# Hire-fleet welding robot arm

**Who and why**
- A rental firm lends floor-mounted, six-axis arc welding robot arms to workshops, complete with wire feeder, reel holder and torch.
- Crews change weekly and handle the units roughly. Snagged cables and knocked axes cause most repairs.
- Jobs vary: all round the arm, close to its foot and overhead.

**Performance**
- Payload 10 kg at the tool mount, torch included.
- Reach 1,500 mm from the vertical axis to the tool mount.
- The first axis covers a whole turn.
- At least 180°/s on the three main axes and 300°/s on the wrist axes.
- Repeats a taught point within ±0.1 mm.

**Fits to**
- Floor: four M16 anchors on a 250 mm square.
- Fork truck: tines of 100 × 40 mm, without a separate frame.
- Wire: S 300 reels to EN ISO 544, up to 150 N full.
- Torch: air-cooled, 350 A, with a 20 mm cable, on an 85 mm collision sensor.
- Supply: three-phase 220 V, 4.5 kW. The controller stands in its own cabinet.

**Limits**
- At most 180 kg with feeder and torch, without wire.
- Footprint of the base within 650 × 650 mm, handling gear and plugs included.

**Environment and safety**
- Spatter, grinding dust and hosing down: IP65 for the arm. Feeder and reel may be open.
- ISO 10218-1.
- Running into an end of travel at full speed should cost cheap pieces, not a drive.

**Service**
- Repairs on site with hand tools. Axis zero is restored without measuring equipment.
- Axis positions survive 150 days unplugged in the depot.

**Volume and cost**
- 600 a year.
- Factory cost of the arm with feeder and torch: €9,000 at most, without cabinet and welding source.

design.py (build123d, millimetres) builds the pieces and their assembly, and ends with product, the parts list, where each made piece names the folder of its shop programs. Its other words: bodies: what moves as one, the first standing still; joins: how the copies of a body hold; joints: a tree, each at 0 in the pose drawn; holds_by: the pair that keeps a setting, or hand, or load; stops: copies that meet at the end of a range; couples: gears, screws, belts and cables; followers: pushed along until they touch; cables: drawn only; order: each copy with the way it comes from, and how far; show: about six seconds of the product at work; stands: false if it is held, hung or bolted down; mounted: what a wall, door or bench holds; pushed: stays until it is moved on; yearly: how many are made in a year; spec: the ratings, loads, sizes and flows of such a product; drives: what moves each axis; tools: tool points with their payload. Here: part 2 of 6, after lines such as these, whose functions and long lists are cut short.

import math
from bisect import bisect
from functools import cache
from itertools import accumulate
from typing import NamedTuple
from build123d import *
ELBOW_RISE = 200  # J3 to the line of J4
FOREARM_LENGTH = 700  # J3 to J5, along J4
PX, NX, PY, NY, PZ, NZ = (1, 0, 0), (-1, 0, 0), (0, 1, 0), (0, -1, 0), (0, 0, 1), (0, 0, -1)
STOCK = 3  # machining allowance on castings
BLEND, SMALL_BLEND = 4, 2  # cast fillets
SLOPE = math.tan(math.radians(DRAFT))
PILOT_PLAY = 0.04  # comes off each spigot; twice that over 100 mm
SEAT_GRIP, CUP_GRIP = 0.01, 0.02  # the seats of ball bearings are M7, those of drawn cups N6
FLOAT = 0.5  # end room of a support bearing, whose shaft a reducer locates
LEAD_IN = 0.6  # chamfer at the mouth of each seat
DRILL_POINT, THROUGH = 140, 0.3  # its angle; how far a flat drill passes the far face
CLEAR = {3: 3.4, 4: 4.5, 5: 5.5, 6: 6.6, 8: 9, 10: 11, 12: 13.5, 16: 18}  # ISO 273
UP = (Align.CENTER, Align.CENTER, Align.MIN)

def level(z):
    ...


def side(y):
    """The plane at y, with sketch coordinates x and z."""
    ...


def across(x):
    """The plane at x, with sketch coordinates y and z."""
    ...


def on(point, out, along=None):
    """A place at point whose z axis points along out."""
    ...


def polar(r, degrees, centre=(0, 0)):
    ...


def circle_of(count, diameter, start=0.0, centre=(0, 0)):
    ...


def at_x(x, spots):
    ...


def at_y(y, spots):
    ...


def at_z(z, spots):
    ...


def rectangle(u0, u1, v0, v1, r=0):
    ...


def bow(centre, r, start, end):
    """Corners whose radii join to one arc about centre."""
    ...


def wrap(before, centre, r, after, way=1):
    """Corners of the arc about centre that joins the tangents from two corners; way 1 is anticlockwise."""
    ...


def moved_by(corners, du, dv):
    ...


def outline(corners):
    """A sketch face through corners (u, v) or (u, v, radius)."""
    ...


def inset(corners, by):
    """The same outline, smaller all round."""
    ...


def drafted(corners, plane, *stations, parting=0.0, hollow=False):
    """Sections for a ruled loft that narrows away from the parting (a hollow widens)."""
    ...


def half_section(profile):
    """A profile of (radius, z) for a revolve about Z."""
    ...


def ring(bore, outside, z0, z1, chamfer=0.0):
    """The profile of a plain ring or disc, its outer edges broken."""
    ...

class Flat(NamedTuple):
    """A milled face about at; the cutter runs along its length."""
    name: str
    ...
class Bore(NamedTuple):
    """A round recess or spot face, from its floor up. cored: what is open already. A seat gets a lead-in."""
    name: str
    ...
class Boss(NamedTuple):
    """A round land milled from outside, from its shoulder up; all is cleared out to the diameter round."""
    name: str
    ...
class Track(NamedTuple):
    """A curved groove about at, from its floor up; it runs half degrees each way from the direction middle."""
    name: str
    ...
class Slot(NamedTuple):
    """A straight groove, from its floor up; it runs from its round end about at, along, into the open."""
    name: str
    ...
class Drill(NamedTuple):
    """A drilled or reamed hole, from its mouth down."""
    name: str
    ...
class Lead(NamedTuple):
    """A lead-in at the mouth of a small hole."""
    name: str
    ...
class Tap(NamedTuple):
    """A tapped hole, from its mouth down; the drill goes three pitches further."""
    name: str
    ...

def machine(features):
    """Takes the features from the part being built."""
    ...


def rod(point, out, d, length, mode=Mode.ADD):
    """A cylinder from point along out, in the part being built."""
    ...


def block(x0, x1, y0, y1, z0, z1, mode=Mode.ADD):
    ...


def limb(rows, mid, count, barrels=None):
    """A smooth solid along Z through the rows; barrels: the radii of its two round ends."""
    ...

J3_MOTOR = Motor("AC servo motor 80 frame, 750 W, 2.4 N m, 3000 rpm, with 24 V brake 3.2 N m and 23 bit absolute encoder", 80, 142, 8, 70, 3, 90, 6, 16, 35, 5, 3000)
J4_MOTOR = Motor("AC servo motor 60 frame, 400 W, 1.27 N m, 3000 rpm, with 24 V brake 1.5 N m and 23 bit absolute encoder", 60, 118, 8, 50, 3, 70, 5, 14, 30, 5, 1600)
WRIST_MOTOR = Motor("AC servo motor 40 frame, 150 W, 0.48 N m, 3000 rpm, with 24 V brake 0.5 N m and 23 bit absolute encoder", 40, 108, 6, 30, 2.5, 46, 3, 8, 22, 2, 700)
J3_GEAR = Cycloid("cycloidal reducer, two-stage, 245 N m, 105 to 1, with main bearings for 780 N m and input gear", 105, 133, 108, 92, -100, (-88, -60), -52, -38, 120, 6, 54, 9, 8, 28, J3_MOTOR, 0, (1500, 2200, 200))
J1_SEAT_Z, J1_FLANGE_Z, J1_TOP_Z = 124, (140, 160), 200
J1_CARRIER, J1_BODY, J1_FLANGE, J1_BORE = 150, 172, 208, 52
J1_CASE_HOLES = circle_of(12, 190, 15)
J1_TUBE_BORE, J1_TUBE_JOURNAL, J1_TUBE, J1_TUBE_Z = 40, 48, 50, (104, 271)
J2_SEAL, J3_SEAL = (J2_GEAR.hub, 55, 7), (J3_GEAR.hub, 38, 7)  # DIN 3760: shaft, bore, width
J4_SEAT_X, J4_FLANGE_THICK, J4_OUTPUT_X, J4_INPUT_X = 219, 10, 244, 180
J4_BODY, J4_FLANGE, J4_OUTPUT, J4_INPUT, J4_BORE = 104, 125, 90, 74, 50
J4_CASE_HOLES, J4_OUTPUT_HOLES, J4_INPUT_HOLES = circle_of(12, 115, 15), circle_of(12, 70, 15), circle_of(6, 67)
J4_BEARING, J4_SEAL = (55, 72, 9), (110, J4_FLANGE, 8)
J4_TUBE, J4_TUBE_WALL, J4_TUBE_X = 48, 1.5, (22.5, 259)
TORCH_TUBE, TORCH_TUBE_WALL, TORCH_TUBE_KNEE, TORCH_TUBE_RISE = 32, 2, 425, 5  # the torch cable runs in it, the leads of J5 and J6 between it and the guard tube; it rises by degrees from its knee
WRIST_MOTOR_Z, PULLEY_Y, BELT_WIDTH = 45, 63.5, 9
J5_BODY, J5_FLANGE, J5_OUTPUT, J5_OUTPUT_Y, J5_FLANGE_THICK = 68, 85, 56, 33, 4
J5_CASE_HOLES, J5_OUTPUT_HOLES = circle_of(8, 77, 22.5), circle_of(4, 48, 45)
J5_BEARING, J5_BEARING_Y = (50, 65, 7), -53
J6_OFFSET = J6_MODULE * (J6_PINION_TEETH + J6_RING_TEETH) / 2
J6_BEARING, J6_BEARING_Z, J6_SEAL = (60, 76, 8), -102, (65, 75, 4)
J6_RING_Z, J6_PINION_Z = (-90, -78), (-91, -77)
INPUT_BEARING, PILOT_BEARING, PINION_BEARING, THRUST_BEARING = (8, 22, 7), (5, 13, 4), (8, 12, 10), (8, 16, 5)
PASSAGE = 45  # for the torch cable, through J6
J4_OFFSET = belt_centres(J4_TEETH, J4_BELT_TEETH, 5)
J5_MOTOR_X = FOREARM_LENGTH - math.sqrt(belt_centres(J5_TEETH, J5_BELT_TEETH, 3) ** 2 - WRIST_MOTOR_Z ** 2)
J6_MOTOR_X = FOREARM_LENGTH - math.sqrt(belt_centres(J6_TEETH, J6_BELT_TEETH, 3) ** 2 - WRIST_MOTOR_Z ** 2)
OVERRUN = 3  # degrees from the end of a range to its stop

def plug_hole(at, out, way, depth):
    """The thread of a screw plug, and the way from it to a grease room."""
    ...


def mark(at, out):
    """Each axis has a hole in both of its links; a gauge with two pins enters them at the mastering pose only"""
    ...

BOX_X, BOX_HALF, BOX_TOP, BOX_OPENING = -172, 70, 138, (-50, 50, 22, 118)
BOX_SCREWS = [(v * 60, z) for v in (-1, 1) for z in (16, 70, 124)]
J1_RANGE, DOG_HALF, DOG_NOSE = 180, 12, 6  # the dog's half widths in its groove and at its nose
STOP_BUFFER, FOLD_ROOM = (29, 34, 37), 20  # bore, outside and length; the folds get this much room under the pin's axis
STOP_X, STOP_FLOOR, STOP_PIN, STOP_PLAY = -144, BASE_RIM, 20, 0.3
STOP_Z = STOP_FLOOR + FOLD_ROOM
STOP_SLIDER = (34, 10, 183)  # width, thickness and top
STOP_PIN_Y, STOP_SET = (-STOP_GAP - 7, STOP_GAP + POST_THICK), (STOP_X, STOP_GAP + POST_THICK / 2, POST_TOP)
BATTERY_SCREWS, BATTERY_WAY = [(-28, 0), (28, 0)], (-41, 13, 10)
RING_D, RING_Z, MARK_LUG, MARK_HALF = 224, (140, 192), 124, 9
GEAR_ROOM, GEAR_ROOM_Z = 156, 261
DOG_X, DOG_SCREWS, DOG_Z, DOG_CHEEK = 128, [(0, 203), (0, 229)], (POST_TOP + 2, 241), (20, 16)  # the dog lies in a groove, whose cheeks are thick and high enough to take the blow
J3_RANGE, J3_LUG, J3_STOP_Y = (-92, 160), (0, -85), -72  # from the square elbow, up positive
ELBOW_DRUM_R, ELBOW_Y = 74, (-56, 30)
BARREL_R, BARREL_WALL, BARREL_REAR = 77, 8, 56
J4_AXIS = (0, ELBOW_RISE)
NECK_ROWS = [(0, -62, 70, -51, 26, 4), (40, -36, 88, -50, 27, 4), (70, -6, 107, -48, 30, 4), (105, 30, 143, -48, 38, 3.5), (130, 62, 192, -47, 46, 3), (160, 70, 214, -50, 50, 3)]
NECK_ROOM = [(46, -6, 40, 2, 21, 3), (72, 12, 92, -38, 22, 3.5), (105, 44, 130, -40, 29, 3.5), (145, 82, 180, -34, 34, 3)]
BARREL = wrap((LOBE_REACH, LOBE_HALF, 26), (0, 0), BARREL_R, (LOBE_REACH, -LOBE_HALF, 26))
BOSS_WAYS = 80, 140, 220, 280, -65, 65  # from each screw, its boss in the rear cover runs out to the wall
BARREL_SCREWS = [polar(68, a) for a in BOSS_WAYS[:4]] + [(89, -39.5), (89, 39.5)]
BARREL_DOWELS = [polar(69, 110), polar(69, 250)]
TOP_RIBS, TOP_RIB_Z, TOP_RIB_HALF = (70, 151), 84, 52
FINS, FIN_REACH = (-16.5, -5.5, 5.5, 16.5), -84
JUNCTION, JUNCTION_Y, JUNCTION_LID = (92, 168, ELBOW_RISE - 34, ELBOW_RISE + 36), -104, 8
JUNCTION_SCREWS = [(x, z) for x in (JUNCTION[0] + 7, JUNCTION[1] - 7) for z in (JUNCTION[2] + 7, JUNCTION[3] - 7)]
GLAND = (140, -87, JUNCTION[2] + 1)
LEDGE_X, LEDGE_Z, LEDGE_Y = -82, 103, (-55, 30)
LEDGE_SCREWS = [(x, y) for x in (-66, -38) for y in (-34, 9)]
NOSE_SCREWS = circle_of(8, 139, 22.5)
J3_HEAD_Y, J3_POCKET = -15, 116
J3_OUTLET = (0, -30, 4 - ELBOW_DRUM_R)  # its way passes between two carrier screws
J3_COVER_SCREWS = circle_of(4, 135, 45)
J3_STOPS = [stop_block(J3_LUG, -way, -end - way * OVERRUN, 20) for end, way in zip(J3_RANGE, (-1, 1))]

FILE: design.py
ELBOW_CUTS = [
    Bore("room for the J3 case", at_y(-46, [(0, 0)]), NY, J3_GEAR.body + 4, 12, cored=80),
    Bore("seat of the J3 reducer", at_y(J3_GEAR.carrier_y, [(0, 0)]), NY, J3_GEAR.carrier, 8, seat=True),
    Flat("junction box", ((JUNCTION[0] + JUNCTION[1]) / 2, JUNCTION_Y, ELBOW_RISE), NY, PX, 90, 84),
    Tap("junction lid", at_y(JUNCTION_Y, JUNCTION_SCREWS), NY, 4, 9),
    Bore("cover face", at_y(ELBOW_Y[1], [(0, 0)]), PY, 2 * ELBOW_DRUM_R + 2, STOCK + 2, cored=J3_POCKET - 6),
    Bore("J3 motor face", at_y(J3_GEAR.motor_y, [(0, 0)]), PY, J3_POCKET, ELBOW_Y[1], cored=0),
    Bore("pilot of the J3 motor", at_y(J3_HEAD_Y, [(0, 0)]), PY, J3_MOTOR.pilot, -J3_HEAD_Y, seat=True),
    Bore("seat of the J3 seal", at_y(J3_HEAD_Y - J3_SEAL[2], [(0, 0)]), PY, J3_SEAL[1], J3_SEAL[2], seat=True),
    Bore("way for the input gear", at_y(J3_GEAR.carrier_y - 1, [(0, 0)]), PY, J3_GEAR.hub + 4, 18),
    Drill("J3 carrier screws", at_y(J3_HEAD_Y, J3_GEAR.carrier_holes), PY, CLEAR[8], 26),
    Tap("J3 motor", at_y(J3_GEAR.motor_y, J3_MOTOR.holes), PY, 6, 14),
    Tap("motor cover", at_y(ELBOW_Y[1], J3_COVER_SCREWS), PY, 4, 10),
    Bore("nose face", at_x(J4_SEAT_X, [J4_AXIS]), PX, 2 * BARREL_R + 8, STOCK + 4, cored=J4_BODY - 8),
    Bore("seat of the J4 reducer", at_x(J4_SEAT_X - 18, [J4_AXIS]), PX, J4_BODY, 18, cored=J4_BODY - 8, seat=True),
    Tap("J4 case screws", at_x(J4_SEAT_X, moved_by(J4_CASE_HOLES, *J4_AXIS)), PX, 4, 10),
    Tap("nose ring", at_x(J4_SEAT_X, moved_by(NOSE_SCREWS, *J4_AXIS)), PX, 6, 13),
    Flat("rear face", (BARREL_REAR, 16, ELBOW_RISE + 2), NX, PY, 200, 166, 12),
    Tap("rear cover", at_x(BARREL_REAR, moved_by(BARREL_SCREWS, *J4_AXIS)), NX, 5, 12),
    Drill("dowels", at_x(BARREL_REAR, moved_by(BARREL_DOWELS, *J4_AXIS)), NX, 5, 9, ream=True),
    Flat("gusset pad", (LEDGE_X, -12, 40), NX, PZ, 150, 96, 6),
    Flat("ledge", (-54, -12, LEDGE_Z), PZ, PY, 100, 64, 6),
    Tap("shelf bracket", at_z(LEDGE_Z, LEDGE_SCREWS), PZ, 8, 14),
    Bore("gland seat", [GLAND], NZ, 32, 5),
    Tap("gland", [GLAND], NZ, 25, 14, 1.5),
    Bore("plug seat", [J3_OUTLET], NZ, 20, 5),
    *plug_hole(J3_OUTLET, NZ, 5, 55),
]
ELBOW_HOLES = [mark((J3_LUG[0], -46, -ELBOW_DRUM_R), NZ)]


@cache
def elbow_envelope():
    near, far = ELBOW_Y
    with BuildPart() as part:
        revolve(outline([(0, near), (ELBOW_DRUM_R - 1.5, near, 5), (ELBOW_DRUM_R, 0), (ELBOW_DRUM_R - 0.9, far + STOCK), (0, far + STOCK)]), Axis.Y)
        rear, nose = BARREL_REAR - STOCK, J4_SEAT_X + STOCK
        extrude(across(rear - 1) * outline(moved_by(BARREL, *J4_AXIS)), 194 - rear, dir=PX)
        for x, way in ((rear - 0.9, 1), (192.9, -1)):  # draft on both ends
            extrude(level(ELBOW_RISE - 78) * outline([(x + 2.2 * way, -111), (x, 0), (x + 2.2 * way, 111), (x - way, 111), (x - way, -111)]), 156, dir=PZ, mode=Mode.SUBTRACT)
        revolve(Pos(0, 0, ELBOW_RISE) * outline([(188, 0), (188, BARREL_R - 0.2), (nose - 1, BARREL_R - 0.2), (nose + 0.6, 48), (nose + 0.6, 0)]), Axis((0, *J4_AXIS), PX))
        add(limb(NECK_ROWS, 0, 14))
        joint = part.edges(Select.NEW).sort_by(Axis.Z)
        fillet(joint[:2], 2 * BLEND)  # on the drum
        fillet(joint[2:], 3)  # under the barrel
        revolve(outline([(0, near - 1), (44, near - 1), (42, J3_GEAR.carrier_y - STOCK, 3), (0, J3_GEAR.carrier_y - STOCK)]), Axis.Y, mode=Mode.SUBTRACT)
        for x in TOP_RIBS:
            loft(drafted(rectangle(x - 8.5, x + 8.5, ELBOW_RISE + 45, ELBOW_RISE + TOP_RIB_Z, 2.5), side, -TOP_RIB_HALF, 0, TOP_RIB_HALF), ruled=True)
            fillet(part.edges(Select.NEW), BLEND)
        for z in FINS:
            loft(drafted(rectangle(BARREL_REAR + 5, J4_SEAT_X - 6, ELBOW_RISE + z - 2.2, ELBOW_RISE + z + 2.2, 1.5), side, -71, FIN_REACH, parting=-78), ruled=True)
        loft(drafted(rectangle(JUNCTION[0], JUNCTION[1], JUNCTION[2] - 1, JUNCTION[3], 8), side, -60, JUNCTION_Y - STOCK, parting=JUNCTION_Y, hollow=True), ruled=True)
        ledge = [(LEDGE_X - STOCK, -24, 5), (-60, -24), (-60, 20), (-68, 45, 8), (-68, 83, 8), (-20, 83, 8), (-10, 50), (50, 50), (52, 118, 3), (-4, 118, 8), (-18, LEDGE_Z + STOCK, 8), (LEDGE_X - STOCK, LEDGE_Z + STOCK, 4)]
        loft(drafted(ledge, side, LEDGE_Y[0] + 1, 0, LEDGE_Y[1] - 1), ruled=True)
        for stop in J3_STOPS:
            loft(drafted(inset(stop, J3_STOP_Y * SLOPE), side, J3_STOP_Y - 9, 0, 12), ruled=True)
    return part.part


@cache
def elbow_core():
    """Barrel, neck and junction box inside, with prints at nose, rear, box and motor"""
    with BuildPart() as part:
        room = moved_by(inset(BARREL, BARREL_WALL), *J4_AXIS)
        extrude(across(BARREL_REAR - 30) * outline(room), 184 - BARREL_REAR + 30, dir=PX)
        rod((183, *J4_AXIS), PX, 2 * (BARREL_R - BARREL_WALL) - 6, 19)
        rod((201, *J4_AXIS), PX, J4_BODY - 2 * STOCK, 50)
        for y, z in BARREL_SCREWS + BARREL_DOWELS:
            rod((BARREL_REAR - 1.6, y, ELBOW_RISE + z), PX, 13, 23, Mode.SUBTRACT)
        add(limb(NECK_ROOM, 10, 10))
        rod((0, J3_GEAR.motor_y + STOCK, 0), PY, J3_POCKET - 2 * STOCK, 55)
        mouth = [(JUNCTION[0] + 14, JUNCTION[2] + 9, 6), (JUNCTION[1] - 14, JUNCTION[2] + 9, 6), (JUNCTION[1] - 14, JUNCTION[3] - 8, 6), (JUNCTION[0] + 14, JUNCTION[3] - 8, 6)]
        extrude(side(-50) * outline(mouth), 75, dir=NY)
    return part.part


def make_elbow_housing():
    with BuildPart() as part:
        add(elbow_envelope())
        add(elbow_core(), mode=Mode.SUBTRACT)
        machine(ELBOW_CUTS + ELBOW_HOLES)
    return part.part


# ---------------------------------------------------------------- forearm: origin on J4 above J3
TIP, TIP_R, FOREARM_MIDDLE_X = (FOREARM_LENGTH, 0), 53, 520
FOREARM_TIP = wrap((641, -23, 36), TIP, TIP_R, (575, 68, 900))
FOREARM_SIDES = {-1: [(286, -68, 26), (333, -72, 22), (375, -17, 60), (500, -14, 900), *FOREARM_TIP, (450, 79, 900), (286, 83, 30)],  # right cheek
                 1: [(286, -62, 20), (320, -64, 22), (376, -17, 60), (500, -14, 900), *FOREARM_TIP, (450, 79, 900), (286, 83, 30)]}  # left cheek
FOREARM_MIDDLE = [(282, -75, 14), (348, -77, 50), (424, -25, 90), (500, -17, 500), *FOREARM_TIP, (450, 81, 900), (282, 88, 34)]
CHEEK_IN, CHEEK_POCKET, CHEEK_FLOOR, CHEEK_OUT, CHEEK_RIM = 51, 56, 57, 68, 6  # the pocket as cast, its machined seats, the cover's face
WEB_END, HUB_REAR, HUB_X, HUB_R, HUB_WALL_X = 490, J4_OUTPUT_X - 2.5, 257, 75, 262
COVER_SCREWS = {s: [(292, 12), root, (385, 74), (505, -8), (530, 65), (658, -27), (696, 47)] for s, root in ((-1, (314, -64)), (1, (308, -57)))}
MOTOR_WINDOWS, PLATE_PITCH, PLATE_THICK = {1: rectangle(-25, 22, -22, 22, 3), -1: rectangle(-22, 25, -22, 22, 3)}, 62, 4  # the motors' plugs face each other
WRIST_MOTOR_X = {1: J5_MOTOR_X, -1: J6_MOTOR_X}
PLATE_PADS = {s: [(x + u * PLATE_PITCH / 2, WRIST_MOTOR_Z) for u in (-1, 1)] for s, x in WRIST_MOTOR_X.items()}
PLATE_SCREWS = {s: [(x, z + v * 11) for x, z in pads for v in (-1, 1)] for s, pads in PLATE_PADS.items()}
BELLY_Z, BELLY_THICK, BELLY_SEAL, BELLY_LEDGE = -20, 2, 2, (39.5, 8)  # the cover's outer face; its sponge seal, squeezed from 3, lies on a cast ledge
BELLY_FRONT = WEB_END + BELLY_SEAL + BELLY_THICK
BELLY_LINE = [(366, -41), (404, BELLY_Z, 60), (BELLY_FRONT, BELLY_Z, 2), (BELLY_FRONT, 76)]
BELLY_SCREWS, BELLY_TOP_SCREWS, BELLY_TOP_LEDGE = [(x, s * 45) for x in (428, 476) for s in (-1, 1)], [(s * 20, 69) for s in (-1, 1)], 63
HUB_NOTCHES = circle_of(8, 146, 0)
J4_RANGE, J4_STOP_R, J4_STOP_PIN = 150, 68, (6, 24)  # a hardened pin in the nose ring runs in a groove of the hub
TUNNEL = [(292, -54, 8), (322, -55, 10), (344, -42, 10), (430, -42), (430, -75), (790, -75), (790, 95), (WEB_END, 95), (WEB_END, 73), (450, 76, 300), (292, 78, 24)]
BELLY_SCOOP = [(-57, rectangle(298, 346, -42, 42, 20)), (-40, rectangle(294, 359, -49, 49, 22))]  # z and outline; it cores out the belly, short of the land of the cover's seal
HEAD_SEAT = Bore("seat of the J4 output screws", [(HUB_WALL_X, 0, 0)], PX, 80, STOCK + 2, cored=40)
COVER_FACES = [Flat("cover face", (FOREARM_MIDDLE_X, s * CHEEK_OUT, 5), (0, s, 0), PX, 478, 170, 9) for s in (-1, 1)]
FOREARM_CUTS = [
    Bore("rear face", [(HUB_REAR, 0, 0)], NX, J4_SEAL[0] + 16, STOCK + 3, cored=40),
    Boss("land of the J4 seal", (HUB_X, 0, 0), NX, J4_SEAL[0], HUB_X - HUB_REAR + 1, 2 * HUB_R + 6),
    Bore("seat on the J4 output", [(J4_OUTPUT_X, 0, 0)], NX, J4_OUTPUT, J4_OUTPUT_X - HUB_REAR, cored=40, seat=True),
    Bore("seat of the guard tube", [(J4_TUBE_X[1], 0, 0)], NX, J4_TUBE + 0.1, J4_TUBE_X[1] - J4_OUTPUT_X, cored=40, seat=True),
    Bore("shoulder of the guard tube", [(HUB_WALL_X + STOCK + 1, 0, 0)], NX, J4_TUBE - 1.4, HUB_WALL_X + STOCK + 1 - J4_TUBE_X[1], cored=40),
    Drill("J4 output screws", at_x(J4_OUTPUT_X, J4_OUTPUT_HOLES), NX, CLEAR[5], 22),
    Bore("notches for the key", at_x(276, HUB_NOTCHES), NX, 20, 276 - HUB_X),
    Track("groove of the J4 stop", (HUB_X + 5, 0, 0), NX, NZ, J4_STOP_R, J4_RANGE + OVERRUN, J4_STOP_PIN[0] + 2, 6),
    *(cut for s in (-1, 1) for cut in (
        Bore("pads of the motor plate", at_y(s * CHEEK_FLOOR, [(x, z + v * 9) for x, z in PLATE_PADS[s] for v in (-1, 1)]), (0, s, 0), 24, STOCK + 1),
        Tap("side cover", at_y(s * CHEEK_OUT, COVER_SCREWS[s]), (0, s, 0), 4, 9),
        Tap("motor plate", at_y(s * CHEEK_FLOOR, PLATE_SCREWS[s]), (0, s, 0), 4, 8))),
    Bore("J5 reducer face", at_y(CHEEK_FLOOR, [TIP]), PY, J5_FLANGE + 2, CHEEK_OUT - CHEEK_FLOOR, cored=J5_BODY - 8),
    Bore("seat of the J5 reducer", at_y(CHEEK_IN - 2, [TIP]), PY, J5_BODY, CHEEK_FLOOR - CHEEK_IN + 2, cored=J5_BODY - 8, seat=True),
    Tap("J5 case screws", at_y(CHEEK_FLOOR, moved_by(J5_CASE_HOLES, *TIP)), PY, 3, 8),
    Bore("bearing boss", at_y(J5_BEARING_Y - 8, [TIP]), NY, 82, STOCK + 1, cored=54),
    Bore("seat of the support bearing", at_y(J5_BEARING_Y + FLOAT, [TIP]), NY, J5_BEARING[1] - SEAT_GRIP, 8 + FLOAT, cored=54, seat=True),
    Bore("way for the trunnion", at_y(-CHEEK_IN + 2, [TIP]), NY, 61, 4, cored=54),
    Tap("belly cover", at_z(BELLY_Z + BELLY_THICK + BELLY_SEAL, BELLY_SCREWS), NZ, 4, 8),
]
J4_MARK = polar(1, 11)  # between the notches of the hub and the scallops of the nose ring
FOREARM_HOLES = [mark((268, *((HUB_R + 0.5) * v for v in J4_MARK)), (0, *J4_MARK)), mark((TIP[0] + TIP_R + 1, -53.5, 0), PX), Tap("top of the belly cover", at_x(WEB_END, BELLY_TOP_SCREWS), PX, 4, 8)]


def forearm_section(s, y):
    """The outline at y from the parting: back and belly curve away to the cheek."""
    share = (y / CHEEK_OUT) ** 2
    corners = [tuple(m + (c - m) * share for m, c in zip(middle, cheek)) for middle, cheek in zip(FOREARM_MIDDLE, FOREARM_SIDES[s])]
    return side(s * y) * outline(inset(corners, (y - CHEEK_OUT) * SLOPE))


@cache
def forearm_envelope():
    wide = CHEEK_OUT + STOCK
    with BuildPart() as part:
        for s in (-1, 1):
            loft([forearm_section(s, y) for y in (0, wide / 2, wide)])
        land, rear = J4_SEAL[0] / 2 + STOCK, HUB_REAR - STOCK
        revolve(outline([(rear - 0.6, 0), (rear - 0.6, 20), (rear + 1.4, land), (HUB_X - STOCK, land), (HUB_X - STOCK + 1.2, HUB_R), (277, HUB_R, 4), (286, 66), (286, 0)]), Axis.X)
        for s in (-1, 1):  # the pockets for the belts
            pocket = inset(FOREARM_SIDES[s], CHEEK_RIM)
            loft(drafted(pocket, side, s * CHEEK_POCKET, s * (wide + 1), parting=s * (wide + 1)), ruled=True, mode=Mode.SUBTRACT)
            for x, z in COVER_SCREWS[s]:
                with Locations(on((x, s * (CHEEK_POCKET - 1), z), (0, s, 0))):
                    Cone(5.6, 5.1, wide - CHEEK_POCKET + 1, align=UP)
            for x, z in PLATE_PADS[s]:
                loft(drafted(rectangle(x - 6, x + 6, z - 17, z + 17, 4), side, s * (CHEEK_POCKET - 1), s * (CHEEK_FLOOR + 2), parting=s * CHEEK_IN), ruled=True)
            with Locations(on((TIP[0], s * (CHEEK_POCKET - 1), 0), (0, s, 0))):
                Cone(*((43, 42.5, 4) if s > 0 else (39, 38.5, 8)), align=UP)
    return part.part


def belly_layer(start, end):
    """The band that follows the belly cover, from start to end inside its outer face."""
    first, knee, corner, top = BELLY_LINE
    rear = [a - (b - a) / 2 for a, b in zip(first, knee)]
    room = [rear, knee, (*corner[:2], corner[2] + BELLY_THICK), (top[0], 110), (300, 110), (300, rear[1])]
    with BuildSketch() as band:
        add(outline(inset(room, start)))
        add(outline(inset(room, end)), mode=Mode.SUBTRACT)
        add(outline(rectangle(first[0] - 12, top[0], TUNNEL[2][1], top[1])), mode=Mode.INTERSECT)
    return band.sketch


@cache
def forearm_core():
    """The room between the cheeks, with prints at the tip, below, and through the hub and the motor windows."""
    with BuildPart() as part:
        extrude(side(CHEEK_IN) * outline(TUNNEL), 2 * CHEEK_IN, dir=NY)
        loft([level(z) * outline(corners) for z, corners in BELLY_SCOOP], ruled=True)
        rod((HUB_WALL_X + STOCK, 0, 0), PX, 88, 40)
        rod((J4_OUTPUT_X - 30, 0, 0), PX, 42, 55)
        seat, (inner, thick) = BELLY_THICK + BELLY_SEAL, BELLY_LEDGE
        for y in (CHEEK_IN + 1, -inner):
            extrude(side(y) * belly_layer(seat, seat + thick), CHEEK_IN + 1 - inner, dir=NY, mode=Mode.SUBTRACT)
        block(WEB_END - 14, WEB_END, -CHEEK_IN - 1, CHEEK_IN + 1, BELLY_TOP_LEDGE, BELLY_LINE[-1][1], Mode.SUBTRACT)
        for x, y in BELLY_SCREWS:
            block(x - 5.5, x + 5.5, *sorted(math.copysign(v, y) for v in (inner, CHEEK_IN + 1)), BELLY_Z + seat + 1, BELLY_Z + seat + 14, Mode.SUBTRACT)
        for s, x in WRIST_MOTOR_X.items():
            extrude(side(CHEEK_POCKET) * outline(moved_by(MOTOR_WINDOWS[s], x, WRIST_MOTOR_Z)), 2 * CHEEK_POCKET, dir=NY)
        rod((TIP[0], 0, 0), PY, J5_BODY - 2 * STOCK, CHEEK_FLOOR + 2)
        rod((TIP[0], 0, 0), NY, 55, CHEEK_FLOOR + 6)
    return part.part


def make_forearm():
    with BuildPart() as part:
        add(forearm_envelope())
        add(forearm_core(), mode=Mode.SUBTRACT)
        machine([*COVER_FACES, *FOREARM_CUTS, *FOREARM_HOLES, HEAD_SEAT])
    return part.part


# ---------------------------------------------------------------- wrist: origin on J5, the flange toward -z
EAR_R, EAR_IN, EAR_OUT = 43, 22, 49
WRIST_R, WRIST_TOP, WRIST_BOTTOM = 46, -44, -97
EAR = wrap((38, -66), (0, 0), EAR_R, (-38, -66))
BEVEL_ROOM, BEVEL_FLOOR = 35, -21.5
PILOT_Y = BEVEL_FLOOR + PILOT_BEARING[2]
PILOT_BOSS = [(0, -EAR_IN - 2), (25.5, -EAR_IN - 2), (21.5, -18, 4), (11, -16.8, 3), (9, -14.8, 3), (0, -14.4)]  # closes the bevel room, and holds the inner bearing of the J6 input shaft
TRUNNION_SCREWS = [polar(21, a + s * 16) for a in (0, 180) for s in (-1, 1)]
CAP_SCREWS = circle_of(6, 85)
# The pinion shaft runs in an eccentric sleeve. Two set screws in the back of the wrist bear on a flat of it, one each side of its axis. With the wrist complete,
# one is slackened and the other turned in: 20 degrees of the sleeve each way move the pinion 0.14 mm. Both tight, they lock it
SLEEVE_D, SLEEVE_Z, SLEEVE_THROW, SLEEVE_MOUTH = 17, (-76, -21.5), 0.4, 41.5
SLEEVE_AXIS = (SLEEVE_THROW, -J6_OFFSET)
SLEEVE_SET_X, SLEEVE_SET_Z, SLEEVE_LEVER = -13, -58, 6.75
SLEEVE_SCREWS = [(s * SLEEVE_LEVER - J6_OFFSET, SLEEVE_SET_Z) for s in (-1, 1)]
SLEEVE_SET_FLAT = (22, 10, 28)  # length, width and depth; both threads start square on its floor
PINION_ROOM = 14.5
J6_PORT_Z = J6_RING_Z[1] - 3  # above the holes of the cap's screws
J6_PORTS = [((0, WRIST_R - 2, J6_PORT_Z), PY), ((2 - WRIST_R, 0, J6_PORT_Z), NX)]  # grease in and out, at the ring gear
BEVEL_PORTS = [((s * (EAR_R - 2), -30, 0), (s, 0, 0)) for s in (-1, 1)]  # likewise, at the bevel gears
J5_HEAD_Y = 26
COLLAR_D, COLLAR_Z = 50, -74  # of the guard sleeve

WRIST_CUTS = [
    *(Flat("ear face", (0, s * EAR_OUT, -26), (0, s, 0), PZ, 156, 96, STOCK + 3) for s in (-1, 1)),
    Bore("room for the bevel gears", [(0, BEVEL_FLOOR, 0)], NY, BEVEL_ROOM, EAR_OUT + BEVEL_FLOOR, seat=True),
    Tap("trunnion", at_y(-EAR_OUT, TRUNNION_SCREWS), NY, 4, 11.5),
    Drill("seat of the inner bearing", [(0, BEVEL_FLOOR, 0)], NY, PILOT_BEARING[1] - SEAT_GRIP, PILOT_BEARING[2], ream=True, flat=True),
    Lead("seat of the inner bearing", [(0, BEVEL_FLOOR, 0)], NY, PILOT_BEARING[1]),
    Drill("ways for the J5 output screws", at_y(-EAR_OUT, J5_OUTPUT_HOLES), NY, 9, EAR_OUT + J5_HEAD_Y, flat=True),
    Bore("room for the J5 reducer", [(0, J5_OUTPUT_Y + 2, 0)], PY, J5_BODY + 3, EAR_OUT - J5_OUTPUT_Y - 2),
    Bore("seat on the J5 output", [(0, J5_OUTPUT_Y, 0)], PY, J5_OUTPUT, 2, seat=True),
    Drill("J5 output screws", at_y(J5_OUTPUT_Y, J5_OUTPUT_HOLES), PY, CLEAR[5], 9),
    Bore("bottom face", [(0, 0, WRIST_BOTTOM)], NZ, 112, STOCK + 2, cored=38),
    Bore("seat of the J6 bearing", [(0, 0, J6_BEARING_Z + J6_BEARING[2])], NZ, J6_BEARING[1], J6_BEARING_Z + J6_BEARING[2] - WRIST_BOTTOM, cored=38, seat=True),
    Bore("room for the ring gear", [(0, 0, J6_RING_Z[1] + 1)], NZ, 71, 17, cored=38),
    Bore("room for the sleeve's collar", [(0, 0, COLLAR_Z)], NZ, COLLAR_D, COLLAR_Z - J6_RING_Z[1] - 1, cored=38),
    Bore("seat of the guard sleeve", [(0, 0, WRIST_TOP + 2)], NZ, PASSAGE, WRIST_TOP + 2 - COLLAR_Z, cored=38, seat=True),
    Bore("mouth of the sleeve's bore", [(*SLEEVE_AXIS, SLEEVE_MOUTH)], PZ, SLEEVE_D + 3, 3),
    Drill("bore of the sleeve", [(*SLEEVE_AXIS, SLEEVE_MOUTH)], PZ, SLEEVE_D, SLEEVE_MOUTH - SLEEVE_Z[0] - 0.6, ream=True, flat=True),
    Lead("bore of the sleeve", [(*SLEEVE_AXIS, SLEEVE_MOUTH)], PZ, SLEEVE_D),
    Drill("room for the pinion", [(0, -J6_OFFSET, SLEEVE_MOUTH)], PZ, PINION_ROOM, SLEEVE_MOUTH - J6_PINION_Z[0] + 1, flat=True),
    Slot("flat for the set screws", (SLEEVE_SET_X, *SLEEVE_SCREWS[1]), NX, NY, *SLEEVE_SET_FLAT),
    Tap("set screws of the sleeve", at_x(SLEEVE_SET_X, SLEEVE_SCREWS), NX, 4, 16.5),
    *(cut for at, out in J6_PORTS + BEVEL_PORTS for cut in (Bore("seat of the grease screw", [at], out, 10, 3), Tap("grease screw", [at], out, 5, 10.5))),
    *(Drill("grease way", [at], out, 4, EAR_R - BEVEL_ROOM / 2) for at, out in BEVEL_PORTS),
    Tap("bearing cap", at_z(WRIST_BOTTOM, CAP_SCREWS), NZ, 3, 8),
]
WRIST_HOLES = [mark((EAR_R + 0.5, -43, 0), PX), mark((0, WRIST_R + 0.5, -92), PY)]


@cache
def wrist_envelope():
    """Parted across x."""
    wide, bottom = EAR_OUT + STOCK, WRIST_BOTTOM - STOCK
    with BuildPart() as part:
        extrude(side(wide + 1) * outline(EAR), 2 * wide + 2, dir=NY)
        extrude(level(-70) * outline([(-50, -wide), (0, -wide - 1), (50, -wide), (50, wide), (0, wide + 1), (-50, wide)]), 120, dir=PZ, mode=Mode.INTERSECT)
        gap = [(-EAR_IN, WRIST_TOP - 3, 8), (EAR_IN, WRIST_TOP - 3, 8), (EAR_IN, 28), (EAR_IN + 8, 50), (-EAR_IN - 8, 50), (-EAR_IN, 28)]
        loft(drafted(gap, across, -50, 0, 50, hollow=True), ruled=True, mode=Mode.SUBTRACT)
        revolve(half_section([(0, -70), (WRIST_R - 3, -70), (WRIST_R + 1, -52, 40), (70, -22), (70, 50), (0, 50)]), Axis.Z, mode=Mode.INTERSECT)
        revolve(half_section([(0, bottom - 1), (WRIST_R, bottom - 1), (WRIST_R, WRIST_TOP - 10, 16), (30, WRIST_TOP - 4.5), (0, WRIST_TOP - 4.5)]), Axis.Z)
        fillet(part.edges(Select.NEW), BLEND)
        loft(drafted(rectangle(-wide + 0.1, -30, bottom - 0.5, -36, 0), across, -13, 0, 13), ruled=True)  # boss round the pinion shaft
        revolve(outline(PILOT_BOSS), Axis.Y)
        extrude(side(60) * outline([(-50, bottom + 0.5), (0, bottom - 0.5), (50, bottom + 0.5), (50, bottom - 5), (-50, bottom - 5)]), 120, dir=NY, mode=Mode.SUBTRACT)
    return part.part


@cache
def wrist_core():
    with BuildPart() as part:
        rod((0, 0, WRIST_BOTTOM - 28), PZ, PASSAGE - 2 * STOCK, 100)
    return part.part


def make_wrist_body():
    with BuildPart() as part:
        add(wrist_envelope())
        add(wrist_core(), mode=Mode.SUBTRACT)
        machine(WRIST_CUTS + WRIST_HOLES)
    return part.part


# ---------------------------------------------------------------- ring and covers
RING_CUTS = [
    Bore("underside", [(0, 0, RING_Z[0])], NZ, 256, STOCK + 1, cored=196),
    Bore("seat on the reducer's flange", [(0, 0, J1_FLANGE_Z[1])], NZ, J1_FLANGE + 1, J1_FLANGE_Z[1] - RING_Z[0], cored=160),
    Bore("top face", [(0, 0, RING_Z[1])], PZ, 256, STOCK + 1, cored=160),
    Bore("pilot", [(0, 0, J1_FLANGE_Z[1] - 1)], PZ, J1_BODY, RING_Z[1] - J1_FLANGE_Z[1] + 1, cored=160, seat=True),
    Drill("J1 case screws", at_z(RING_Z[1], J1_CASE_HOLES), PZ, CLEAR[8], 34),
]
RING_HOLES = [mark((MARK_LUG + 0.5, 0, 150), PX)]


@cache
def ring_casting():
    low, high, r = RING_Z[0] - STOCK, RING_Z[1] + STOCK, RING_D / 2
    step, skirt, bore = J1_FLANGE_Z[1] - STOCK, J1_FLANGE / 2 - STOCK, J1_BODY / 2 - STOCK
    with BuildPart() as part:
        revolve(half_section([(skirt + 0.6, low), (r - 0.7, low), (r + 0.7, high), (bore - 1, high), (bore, step), (skirt, step, 3)]), Axis.Z)
        loft(drafted(rectangle(r - 6, MARK_LUG + 1, -MARK_HALF - 1, MARK_HALF + 1, 3), level, low, high, parting=high), ruled=True)  # zero mark of J1
        fillet(part.edges(Select.NEW), BLEND)
    return part.part


def make_j1_ring():
    with BuildPart() as part:
        add(ring_casting())
        machine(RING_CUTS + RING_HOLES)
    return part.part


GASKET_SHEET, GASKET, COVER_WALL = 1.2, 1, 4  # gaskets as cut, and as squeezed
MOTOR_COVER_R, MOTOR_COVER_LENGTH, MOTOR_COVER_FLANGE = (62.5, 59.8), 139, 6
MOTOR_COVER_CUTS = [
    Bore("joint face", [(0, 0, 0)], NZ, 2 * ELBOW_DRUM_R + 8, STOCK + 1, cored=110),
    Drill("screws", at_z(0, J3_COVER_SCREWS), NZ, CLEAR[4], MOTOR_COVER_FLANGE + 2),
]


@cache
def motor_cover_envelope():
    (r, small), top = MOTOR_COVER_R, MOTOR_COVER_LENGTH
    with BuildPart() as part:
        profile = [(0, -STOCK), (ELBOW_DRUM_R - 0.8, -STOCK), (ELBOW_DRUM_R - 1.1, MOTOR_COVER_FLANGE), (r, MOTOR_COVER_FLANGE, 1), (small, top, 6), (0, top)]
        revolve(half_section(profile), Axis.Z)
        for turn in range(0, 360, 90):  # ribs
            for offset in (0, 30, 60):
                feet = [level(z).rotated((0, 0, turn + offset)) * outline(rectangle(at - 2, at + 0.8, -w, w)) for z, at, w in ((MOTOR_COVER_FLANGE - 1, r, 3.2), (top - 8, small + 0.15, 0.8))]
                loft(feet, ruled=True)
    return part.part


def motor_cover_core():
    (r, small), top = (r - COVER_WALL for r in MOTOR_COVER_R), MOTOR_COVER_LENGTH - COVER_WALL
    return turned([(0, -28), (29, -28), (30, -STOCK), (r, -STOCK), (small, top, 3), (0, top)])


def make_motor_cover():
    with BuildPart() as part:
        add(motor_cover_envelope())
        add(motor_cover_core(), mode=Mode.SUBTRACT)
        machine(MOTOR_COVER_CUTS)
    return part.part


PLATE_X = 46  # rear face of the J4 motor plate
REAR_COVER = [(PLATE_X + STOCK, 0), (28, 0.6), (17, 3.5), (9, 10), (4, 21)]  # x, inset
REAR_ROOM = [(PLATE_X + STOCK, 4), (30, 4.5), (19, 7), (12, 13), (8, 22.5)]
REAR_HEAD_X, TUBE_HOLE, TUBE_SCREWS = 26, 52, circle_of(3, 63)  # for the bearing of the torch cable tube
HOSE_HOLES, HOSE_HOLE = [polar(49, a) for a in (80, -80)], 12  # to the feeder
REAR_COVER_CUTS = [
    Flat("joint face", (PLATE_X - GASKET, 16, 0), PX, PY, 196, 160, STOCK + GASKET + 1),
    Drill("screws", at_x(PLATE_X - GASKET, BARREL_SCREWS), PX, CLEAR[5], 22),
    Bore("heads", at_x(REAR_HEAD_X, BARREL_SCREWS), NX, 10, 23),
    Bore("seat of the tube bearing", [(10, 0, 0)], NX, TUBE_HOLE, 7),
    Drill("its screws", at_x(4, TUBE_SCREWS), NX, CLEAR[4], 6),
    Drill("hoses", at_x(4, HOSE_HOLES), NX, HOSE_HOLE, 6),
]


def rear_cover_envelope():
    with BuildPart() as part:
        loft([across(x) * outline(inset(BARREL, by)) for x, by in REAR_COVER], ruled=True)
    return part.part


def rear_cover_core():
    rim = PLATE_X + STOCK
    with BuildPart() as part:
        loft([across(x) * outline(inset(BARREL, by)) for x, by in REAR_ROOM], ruled=True)
        for spot, way in zip(BARREL_SCREWS, BOSS_WAYS):
            wall = polar(12, way, spot)
            boss = [*bow(spot, 9, way + 90, way + 270), polar(9, way - 90, wall), polar(9, way + 90, wall)]
            loft(drafted(boss, across, 5, rim + 5, parting=5), ruled=True, mode=Mode.SUBTRACT)
        loft(drafted(inset(BARREL, 22), across, rim - 1, rim + 25, parting=rim - 1), ruled=True)  # print
    return part.part


def make_rear_cover():
    with BuildPart() as part:
        add(rear_cover_envelope())
        add(rear_cover_core(), mode=Mode.SUBTRACT)
        machine(REAR_COVER_CUTS)
    return part.part


SIDE_COVER_Y, SIDE_COVER_HEAD = CHEEK_OUT + GASKET, 76
SIDE_COVER = [(SIDE_COVER_Y - STOCK, -0.1, 0), (76, 0.2, 0), (86, 9, 8), (88, 13, 11)]  # y, inset, and how far the root's lower edge is drawn up
SIDE_ROOM = [(SIDE_COVER_Y - STOCK, 3.8, 0), (74.5, 4.1, 0), (82.5, 11.5, 8), (84, 14.5, 11)]
SIDE_PANEL, SIDE_PANEL_ROOM = [(87.5, 14, 11), (90.5, 18, 11)], [(83.5, 17, 11), (86.5, 20, 11)]  # the raised panel runs straight on to a round end
PANEL_END = wrap((500, -14, 900), (TIP[0] + 8, 11), 40, (575, 68, 900))


def cover_section(s, y, by, rise, panel=False):
    corners = [*FOREARM_SIDES[s][:3], *PANEL_END, *FOREARM_SIDES[s][-2:]] if panel else FOREARM_SIDES[s]
    return side(s * y) * outline(inset(moved_by(corners[:2], 0, rise) + corners[2:], by))


def side_cover_cuts(s):
    return [
        Flat("joint face", (FOREARM_MIDDLE_X, s * SIDE_COVER_Y, 0), (0, -s, 0), PX, 480, 172),
        Drill("screws", at_y(s * SIDE_COVER_Y, COVER_SCREWS[s]), (0, -s, 0), CLEAR[4], 9),
        Bore("heads", at_y(s * SIDE_COVER_HEAD, COVER_SCREWS[s]), (0, s, 0), 8, 13),
    ]


def side_cover_envelope(s):
    """s: -1 right, over the J6 belt; 1 left, over the J5 belt."""
    with BuildPart() as part:
        loft([cover_section(s, *row) for row in SIDE_COVER], ruled=True)
        loft([cover_section(s, *row, True) for row in SIDE_PANEL], ruled=True)
    return part.part


def side_cover_core(s):
    rim = SIDE_COVER_Y - STOCK
    with BuildPart() as part:
        loft([cover_section(s, *row) for row in SIDE_ROOM], ruled=True)
        loft([cover_section(s, *row, True) for row in SIDE_PANEL_ROOM], ruled=True)
        for x, z in COVER_SCREWS[s]:
            with Locations(on((x, s * (rim - 2), z), (0, s, 0))):
                Cone(5.6, 6.4, 24, align=UP, mode=Mode.SUBTRACT)
        loft(drafted(rectangle(320, 690, 8, 34, 8), side, s * (rim + 1), s * (rim - 20), parting=s * (rim + 1)), ruled=True)  # print
    return part.part


def make_right_cover(s=-1):
    with BuildPart() as part:
        add(side_cover_envelope(s))
        add(side_cover_core(s), mode=Mode.SUBTRACT)
        machine(side_cover_cuts(s))
    return part.part


def make_left_cover():
    return make_right_cover(1)


# ---------------------------------------------------------------- flat pieces: an outline, round holes (u, v, d) and windows
class Blank(NamedTuple):
    corners: list
    thick: float
    holes: list = ()
    windows: list = ()


def holes(spots, d):
    return [(u, v, d) for u, v in spots]


def slot(u, v, length, width):
    return rectangle(u - length / 2, u + length / 2, v - width / 2, v + width / 2, width / 2)


def flat_piece(blank, plane=Plane.XY):
    """Adds the blank to the part being built, from plane upward."""
    extrude(plane * outline(blank.corners), blank.thick, dir=plane.z_dir)
    cuts = [outline(w) for w in blank.windows] + [Face(Wire.make_circle(d / 2, Plane((u, v, 0)))) for u, v, d in blank.holes]
    if cuts:
        extrude([plane * c for c in cuts], blank.thick, dir=plane.z_dir, mode=Mode.SUBTRACT)


def cut_out(blank, features=()):
    with BuildPart() as part:
        flat_piece(blank)
        machine(features)
    return part.part


SOCKET = (-22, 82)  # y, z of the heavy connector, size 10 B
SOCKET_SCREWS = moved_by([(u * 16, v * 41.5) for u in (-1, 1) for v in (-1, 1)], *SOCKET)
SIGNAL_SOCKET, SIGNAL_SHELL, SIGNAL_FLANGE = (28, 92), 35, 41.3  # round connector, MIL-DTL-26482 shell 22
SIGNAL_HOLES = [(u * 31.75 / 2, v * 31.75 / 2) for u in (-1, 1) for v in (-1, 1)]
FITTING, GAS_TUBE = (28, 61), 8  # shielding gas
BOX_FACE = rectangle(-67, 67, 8, 132, 5)
CONNECTOR_THICK = 6
CONNECTOR_PLATE = Blank(BOX_FACE, CONNECTOR_THICK, [(*SIGNAL_SOCKET, SIGNAL_SHELL + 0.5)], [rectangle(SOCKET[0] - 17.5, SOCKET[0] + 17.5, SOCKET[1] - 30, SOCKET[1] + 30, 3)])
CONNECTOR_PLATE_CUTS = [Drill("screws", at_z(CONNECTOR_THICK, BOX_SCREWS), PZ, CLEAR[5], CONNECTOR_THICK + 1),
                        *(Tap(name, at_z(CONNECTOR_THICK, spots), PZ, d, CONNECTOR_THICK + 2, fine) for name, spots, d, fine in (
                            ("connector", SOCKET_SCREWS, 4, 0), ("signal connector", moved_by(SIGNAL_HOLES, *SIGNAL_SOCKET), 3, 0), ("fitting", [FITTING], 10, 1)))]
BOX_GASKET = Blank(BOX_FACE, GASKET_SHEET, holes(BOX_SCREWS, CLEAR[5]), [rectangle(*BOX_OPENING, 10)])
LID_FACE = rectangle(*JUNCTION, 8)
JUNCTION_GASKET = Blank(LID_FACE, GASKET_SHEET, holes(JUNCTION_SCREWS, CLEAR[4]), [rectangle(JUNCTION[0] + 14, JUNCTION[1] - 14, JUNCTION[2] + 9, JUNCTION[3] - 8, 6)])
MOTOR_GASKET = Blank(bow((0, 0), ELBOW_DRUM_R - 1.5, 0, 360), GASKET_SHEET, holes(J3_COVER_SCREWS, CLEAR[4]) + [(0, 0, J3_POCKET + 2)])
MOTOR_PLATE = Blank(rectangle(-39, 39, -21, 21, 4), PLATE_THICK, [(0, 0, WRIST_MOTOR.pilot + 0.5)],
                    [slot(u * PLATE_PITCH / 2, v * 11, 7.5, CLEAR[4]) for u in (-1, 1) for v in (-1, 1)])  # the slots set the belt's tension
MOTOR_PLATE_CUTS = [Drill("motor screws", at_z(PLATE_THICK, WRIST_MOTOR.holes), PZ, CLEAR[3], PLATE_THICK + 1)]


PRESSURE_RING = Blank(bow((0, 0), J3_MOTOR.pilot / 2 - 0.4, 0, 360), 3, holes(J3_GEAR.carrier_holes, CLEAR[8]) + [(0, 0, J3_SEAL[1] - 5)])  # spreads the load of the carrier screws' heads on the aluminium, and keeps the seal in


def make_j3_pressure_ring():
    return cut_out(PRESSURE_RING)


def make_connector_plate():
    return cut_out(CONNECTOR_PLATE, CONNECTOR_PLATE_CUTS)


def make_connector_gasket():
    return cut_out(BOX_GASKET)


def make_junction_gasket():
    return cut_out(JUNCTION_GASKET)


def make_motor_cover_gasket():
    return cut_out(MOTOR_GASKET)


def make_wrist_motor_plate():
    return cut_out(MOTOR_PLATE, MOTOR_PLATE_CUTS)


SIDE_GASKET_WIDTH, SIDE_GASKET_EYE = 5, 5.5


def rim_gasket(corners, spots, screw, eye):
    with BuildSketch() as opening:
        add(outline(inset(corners, SIDE_GASKET_WIDTH)))
        with Locations(spots):
            Circle(eye, mode=Mode.SUBTRACT)
    with BuildPart() as part:
        flat_piece(Blank(corners, GASKET_SHEET, holes(spots, CLEAR[screw])))
        extrude(opening.sketch, GASKET_SHEET, dir=PZ, mode=Mode.SUBTRACT)
    return part.part


def make_right_gasket():
    return rim_gasket(FOREARM_SIDES[-1], COVER_SCREWS[-1], 4, SIDE_GASKET_EYE)


def make_left_gasket():
    return rim_gasket(FOREARM_SIDES[1], COVER_SCREWS[1], 4, SIDE_GASKET_EYE)


def make_rear_gasket():
    return rim_gasket(BARREL, BARREL_SCREWS, 5, 7.5)


BATTERY_BOX, BATTERY_WALL, BATTERY_RIM, BATTERY_TOP = rectangle(-49, 49, -32, 32, 5), 2.5, 26, 34
BATTERY_LID_SCREWS, BATTERY_HEAD_Z = [(u * 43, v * 26) for u in (-1, 1) for v in (-1, 1)], 30
BOARD_SIZE, BOARD_Z, BOARD_THICK = (76, 48), BATTERY_WALL + 6, 1.6
BOARD_HOLES = [(u * 34, v * 20) for u in (-1, 1) for v in (-1, 1)]
HOLDERS, BACKUP_PLUG = [(0, 9), (0, -9)], (-34, -6)
HOLDER_PEGS = [peg for at in HOLDERS for peg in moved_by([(-23.25, 6), (23.25, -6)], *at)]  # Keystone 2460, for one AA cell each
BOARD = Blank(rectangle(-BOARD_SIZE[0] / 2, BOARD_SIZE[0] / 2, -BOARD_SIZE[1] / 2, BOARD_SIZE[1] / 2, 2), BOARD_THICK, holes(BOARD_HOLES, 3.2) + holes(HOLDER_PEGS, 2.6))


def make_battery_gasket():
    return cut_out(Blank(rectangle(-49, 36, -22, 22, 4), GASKET_SHEET, holes(BATTERY_SCREWS, CLEAR[4]) + [BATTERY_WAY]))


def make_battery_board():
    """Backs up the six multi-turn encoders"""
    return cut_out(BOARD)


# ---------------------------------------------------------------- milled pieces
LID_ROUND = 4
LID_CUTS = [Drill("screws", at_z(JUNCTION_LID, JUNCTION_SCREWS), PZ, CLEAR[4], JUNCTION_LID + 1), Bore("heads", at_z(JUNCTION_LID - 4, JUNCTION_SCREWS), PZ, 8, 4)]


def make_junction_lid():
    """It carries nothing: the trunk's lines turn in the box behind it, and run on unbroken to the plugs of the motors."""
    with BuildPart() as part:
        flat_piece(Blank(LID_FACE, JUNCTION_LID))
        fillet(part.faces().sort_by(Axis.Z)[-1].edges(), LID_ROUND)
        machine(LID_CUTS)
    return part.part


DOG_SIDE, DOG_THICK, DOG_HEAD, DOG_NECK = DOG_HALF - PILOT_PLAY, 20, 11, STOP_SLIDER[2] + 3
DOG_FLANK = [(DOG_NOSE, DOG_Z[0], 1), (DOG_NOSE, DOG_NECK, 7), (DOG_SIDE, DOG_NECK + DOG_SIDE - DOG_NOSE, 1), (DOG_SIDE, DOG_Z[1] - 0.3, DOG_SIDE)]
DOG_FACE = [*DOG_FLANK, *((-y, z, r) for y, z, r in DOG_FLANK[::-1])]
DOG_CUTS = [Drill("screws", at_z(DOG_THICK, DOG_SCREWS), PZ, CLEAR[8], DOG_THICK + 1), Bore("heads", at_z(DOG_HEAD, DOG_SCREWS), PZ, 14, DOG_THICK - DOG_HEAD)]


def make_stop_dog():
    return cut_out(Blank(DOG_FACE, DOG_THICK), DOG_CUTS)


SLIDER = Blank(rectangle(-STOP_SLIDER[0] / 2, STOP_SLIDER[0] / 2, STOP_FLOOR + STOP_PLAY - STOP_Z, STOP_SLIDER[2] - STOP_Z, 2), STOP_SLIDER[1])  # its foot keeps it upright on the bed
SLIDER_HUB, SLIDER_SPIGOT = (26, 10), (STOP_BUFFER[0] - 2 * PILOT_PLAY, 2)  # diameter and height on each face: the hub keeps it square on the pin, the spigot carries a buffer
SLIDER_FACES = {PZ: SLIDER.thick, NZ: 0}
SLIDER_ENDS = {out: z + out[2] * SLIDER_HUB[1] for out, z in SLIDER_FACES.items()}
SLIDER_CUTS = [Drill("stop pin", [(0, 0, SLIDER_ENDS[PZ])], PZ, STOP_PIN, SLIDER_ENDS[PZ] - SLIDER_ENDS[NZ] + 1, ream=True), *(Lead("stop pin", [(0, 0, z)], out, STOP_PIN) for out, z in SLIDER_ENDS.items())]


def make_stop_slider():
    with BuildPart() as part:
        flat_piece(SLIDER)
        for out, z in SLIDER_FACES.items():
            for d, height in (SLIDER_SPIGOT, SLIDER_HUB):
                with Locations(on((0, 0, z), out)):
                    add(turned(ring(0, d, -1, height, LEAD_IN)))
        machine(SLIDER_CUTS)
    return part.part


BUSH_X, BUSH_THICK, BUSH_LIP, BUSH_POST = 20, 6, (44, 2), 20  # carries the rear end of the J4 guard tube, and keeps the cables off its edge
BUSH_SCREWS = [(-36, s * 30) for s in (-1, 1)]
BUSH_FACE = wrap((-43, -38.5, 7), (0, 0), 29, (-43, 38.5, 7))
BUSH_BLANK = Blank(BUSH_FACE, BUSH_THICK, [(0, 0, BUSH_LIP[0] - 2)])
BUSH_CUTS = [Bore("seat of the guard tube", [(0, 0, BUSH_LIP[1])], PZ, J4_TUBE + 0.3, BUSH_THICK - BUSH_LIP[1], seat=True), Bore("way for the cables", [(0, 0, -THROUGH)], PZ, BUSH_LIP[0], BUSH_LIP[1] + 1),
             Drill("screws", at_z(BUSH_THICK, BUSH_SCREWS), PZ, CLEAR[4], BUSH_THICK + THROUGH), Lead("way for the cables", [(0, 0, 0)], NZ, BUSH_LIP[0])]


def make_guard_tube_bush():
    return cut_out(BUSH_BLANK, BUSH_CUTS)


J4_PLATE_THICK, LEAD_HOLE, LEAD_HOLE_D = BARREL_REAR - PLATE_X, (-55, 0), 24
SHROUD_LUG_R, SHROUD_TURN = 48, 120
SHROUD_SCREWS = circle_of(2, 2 * SHROUD_LUG_R, SHROUD_TURN)
J4_PLATE = Blank(BARREL, J4_PLATE_THICK, [(J4_OFFSET, 0, J4_MOTOR.pilot + 2), (*LEAD_HOLE, LEAD_HOLE_D)])
J4_PLATE_CUTS = [
    Bore("seat of the drive tube's bearing", [(0, 0, J4_PLATE_THICK - J4_BEARING[2])], PZ, J4_BEARING[1] - SEAT_GRIP, J4_BEARING[2], seat=True),
    Bore("way for the pulley's hub", [(0, 0, -THROUGH)], PZ, J4_BEARING[1] - 4, 2),
    Drill("motor screws, wide to set the belt", at_z(J4_PLATE_THICK, circle_of(4, J4_MOTOR.circle, 45, (J4_OFFSET, 0))), PZ, 6.6, J4_PLATE_THICK + THROUGH, flat=True),
    Drill("cover screws", at_z(J4_PLATE_THICK, BARREL_SCREWS), PZ, CLEAR[5], J4_PLATE_THICK + THROUGH, flat=True),
    Drill("dowels, blind to keep them in", at_z(J4_PLATE_THICK, BARREL_DOWELS), PZ, 5.05, 8.4, ream=True, flat=True),
    Drill("hose sleeves", at_z(J4_PLATE_THICK, HOSE_HOLES), PZ, HOSE_HOLE, J4_PLATE_THICK + THROUGH, ream=True, flat=True),
]
J4_PLATE_HOLES = [Tap("posts of the bush", at_z(0, BUSH_SCREWS), NZ, 4, J4_PLATE_THICK + 2), Tap("shroud", at_z(J4_PLATE_THICK, SHROUD_SCREWS), PZ, 4, J4_PLATE_THICK + 2)]


def make_j4_motor_plate():
    return cut_out(J4_PLATE, J4_PLATE_CUTS + J4_PLATE_HOLES)


# ---------------------------------------------------------------- turned pieces: profiles of (radius, z)
def turned(profile, features=()):
    with BuildPart() as part:
        revolve(half_section(profile), Axis.Z)
        machine(features)
    return part.part


def shaft_of(d):
    return (d - PILOT_PLAY * (2 if d > 100 else 1)) / 2


PRESS = 0.08
J1_TUBE_PROFILE = [(J1_TUBE_BORE / 2, J1_TUBE_Z[0] + 1), (J1_TUBE_BORE / 2 + 1, J1_TUBE_Z[0]), (23, J1_TUBE_Z[0]), ((J1_TUBE_JOURNAL + PRESS) / 2, J1_TUBE_Z[0] + 2), ((J1_TUBE_JOURNAL + PRESS) / 2, J1_SEAT_Z),
                   (J1_TUBE / 2, J1_SEAT_Z), (J1_TUBE / 2, GEAR_ROOM_Z - 4), (J1_TUBE_JOURNAL / 2, GEAR_ROOM_Z - 4), (J1_TUBE_JOURNAL / 2, J1_TUBE_Z[1] - 3), (23, J1_TUBE_Z[1]), (J1_TUBE_BORE / 2 + 1, J1_TUBE_Z[1]), (J1_TUBE_BORE / 2, J1_TUBE_Z[1] - 1)]


def make_j1_guard_tube():
    return turned(J1_TUBE_PROFILE)


def make_j4_guard_tube():
    return turned(ring(J4_TUBE - 2 * J4_TUBE_WALL, J4_TUBE, *J4_TUBE_X))


STOP_PIN_PROFILE = ring(0, STOP_PIN - 2 * PILOT_PLAY, *STOP_PIN_Y, 1)
STOP_PIN_CUTS = [Drill("set screw", [(STOP_PIN / 2, 0, STOP_SET[1])], PX, 6.2, STOP_PIN / 2, flat=True)]  # the screw reaches in to the axis, and holds the pin against the slider's drag


def make_j1_stop_pin():
    return turned(STOP_PIN_PROFILE, STOP_PIN_CUTS)


WAVES, WAVE_PITCH, WAVE_DEPTH, WAVE_ROUND = 3, 12, 1, 5  # each wave becomes one fold, so that the buffer gives way at an even force


def corrugated(r):
    """One side of the buffer's wall, from its seat to its free end; r is that of the valleys."""
    start = STOP_BUFFER[2] - WAVES * WAVE_PITCH
    waves = [(r + WAVE_DEPTH * (k % 4 in (1, 2)), start + (k + 0.5) * WAVE_PITCH / 4, WAVE_ROUND) for k in range(4 * WAVES)]
    return [(r, 0), *waves, (r, STOP_BUFFER[2])]


STOP_BUFFER_WALL = corrugated(STOP_BUFFER[0] / 2), corrugated(STOP_BUFFER[1] / 2 - WAVE_DEPTH)


def make_j1_stop_buffer():
    inside, outside = STOP_BUFFER_WALL
    return turned(outside + inside[::-1])


HOSE_WAY, HOSE_END = 9, 10.5  # two sleeves take the gas tube and the feeder's cable past the J4 belt
HOSE_SLEEVE_PROFILE = [(HOSE_WAY / 2, HOSE_END), (HOSE_HOLE / 2 + 1, HOSE_END), (HOSE_HOLE / 2 + 1, PLATE_X), ((HOSE_HOLE + PRESS) / 2, PLATE_X),
                       ((HOSE_HOLE + PRESS) / 2, BARREL_REAR - 1), (HOSE_HOLE / 2 - 0.4, BARREL_REAR), (HOSE_WAY / 2 + 0.6, BARREL_REAR), (HOSE_WAY / 2, BARREL_REAR - 1)]


def make_hose_sleeve():
    return turned(HOSE_SLEEVE_PROFILE)


TUBE_SEAL, TUBE_STOP, TUBE_FLANGE = (TORCH_TUBE, 45, 7), -5, (74, -8)  # the torch cable tube turns with the forearm, in this bearing of the rear cover
COVER_WALL_X, TUBE_BORE = (REAR_COVER[-1][0], REAR_ROOM[-1][0]), TORCH_TUBE - 2 * TORCH_TUBE_WALL
TUBE_BEARING_PROFILE = [(TUBE_BORE / 2 + 2.5, TUBE_FLANGE[1]), (TUBE_FLANGE[0] / 2 - 1, TUBE_FLANGE[1]), (TUBE_FLANGE[0] / 2, TUBE_FLANGE[1] + 1), (TUBE_FLANGE[0] / 2, COVER_WALL_X[0]), (TUBE_HOLE / 2 - 0.1, COVER_WALL_X[0]),
                        (TUBE_HOLE / 2 - 0.1, COVER_WALL_X[1] - 0.5), (TUBE_HOLE / 2 - 0.6, COVER_WALL_X[1]), (TUBE_SEAL[1] / 2 + 0.5, COVER_WALL_X[1]), (TUBE_SEAL[1] / 2, COVER_WALL_X[1] - 0.5), (TUBE_SEAL[1] / 2, COVER_WALL_X[1] - TUBE_SEAL[2]),
                        (TORCH_TUBE / 2 + 0.7, COVER_WALL_X[1] - TUBE_SEAL[2]), (TORCH_TUBE / 2 + 0.15, COVER_WALL_X[1] - TUBE_SEAL[2] - 0.6), (TORCH_TUBE / 2 + 0.15, TUBE_STOP), (TUBE_BORE / 2, TUBE_STOP), (TUBE_BORE / 2, TUBE_STOP - 0.5)]
TUBE_BEARING_CUTS = [Tap("rear cover", at_z(COVER_WALL_X[0], TUBE_SCREWS), PZ, 4, 8.5)]


def make_tube_bearing():
    return turned(TUBE_BEARING_PROFILE, TUBE_BEARING_CUTS)


TORCH_TUBE_BEND, TORCH_TUBE_X = 200, (TUBE_STOP + 1, BELLY_FRONT + 3)
TORCH_TUBE_LEG = TORCH_TUBE_BEND * math.tan(math.radians(TORCH_TUBE_RISE / 2))


def torch_tube_at(x):
    """Its middle, beyond the knee."""
    return x, 0, (x - TORCH_TUBE_KNEE) * math.tan(math.radians(TORCH_TUBE_RISE))

def make_torch_cable_tube():
    """Open to the air at both ends, and sealed from the rooms that it crosses"""
    start, knee, end = Vector(TORCH_TUBE_X[0], 0, 0), Vector(TORCH_TUBE_KNEE, 0, 0), Vector(torch_tube_at(TORCH_TUBE_X[1]))
    a, b = knee - Vector(PX) * TORCH_TUBE_LEG, knee + (end - knee).normalized() * TORCH_TUBE_LEG
    with BuildPart() as part:
        with BuildSketch(across(start.X)):
            Circle(TORCH_TUBE / 2)
            Circle(TUBE_BORE / 2, mode=Mode.SUBTRACT)
        sweep(path=Wire([Edge.make_line(start, a), Edge.make_tangent_arc(a, PX, b), Edge.make_line(b, end)]))
    return part.part
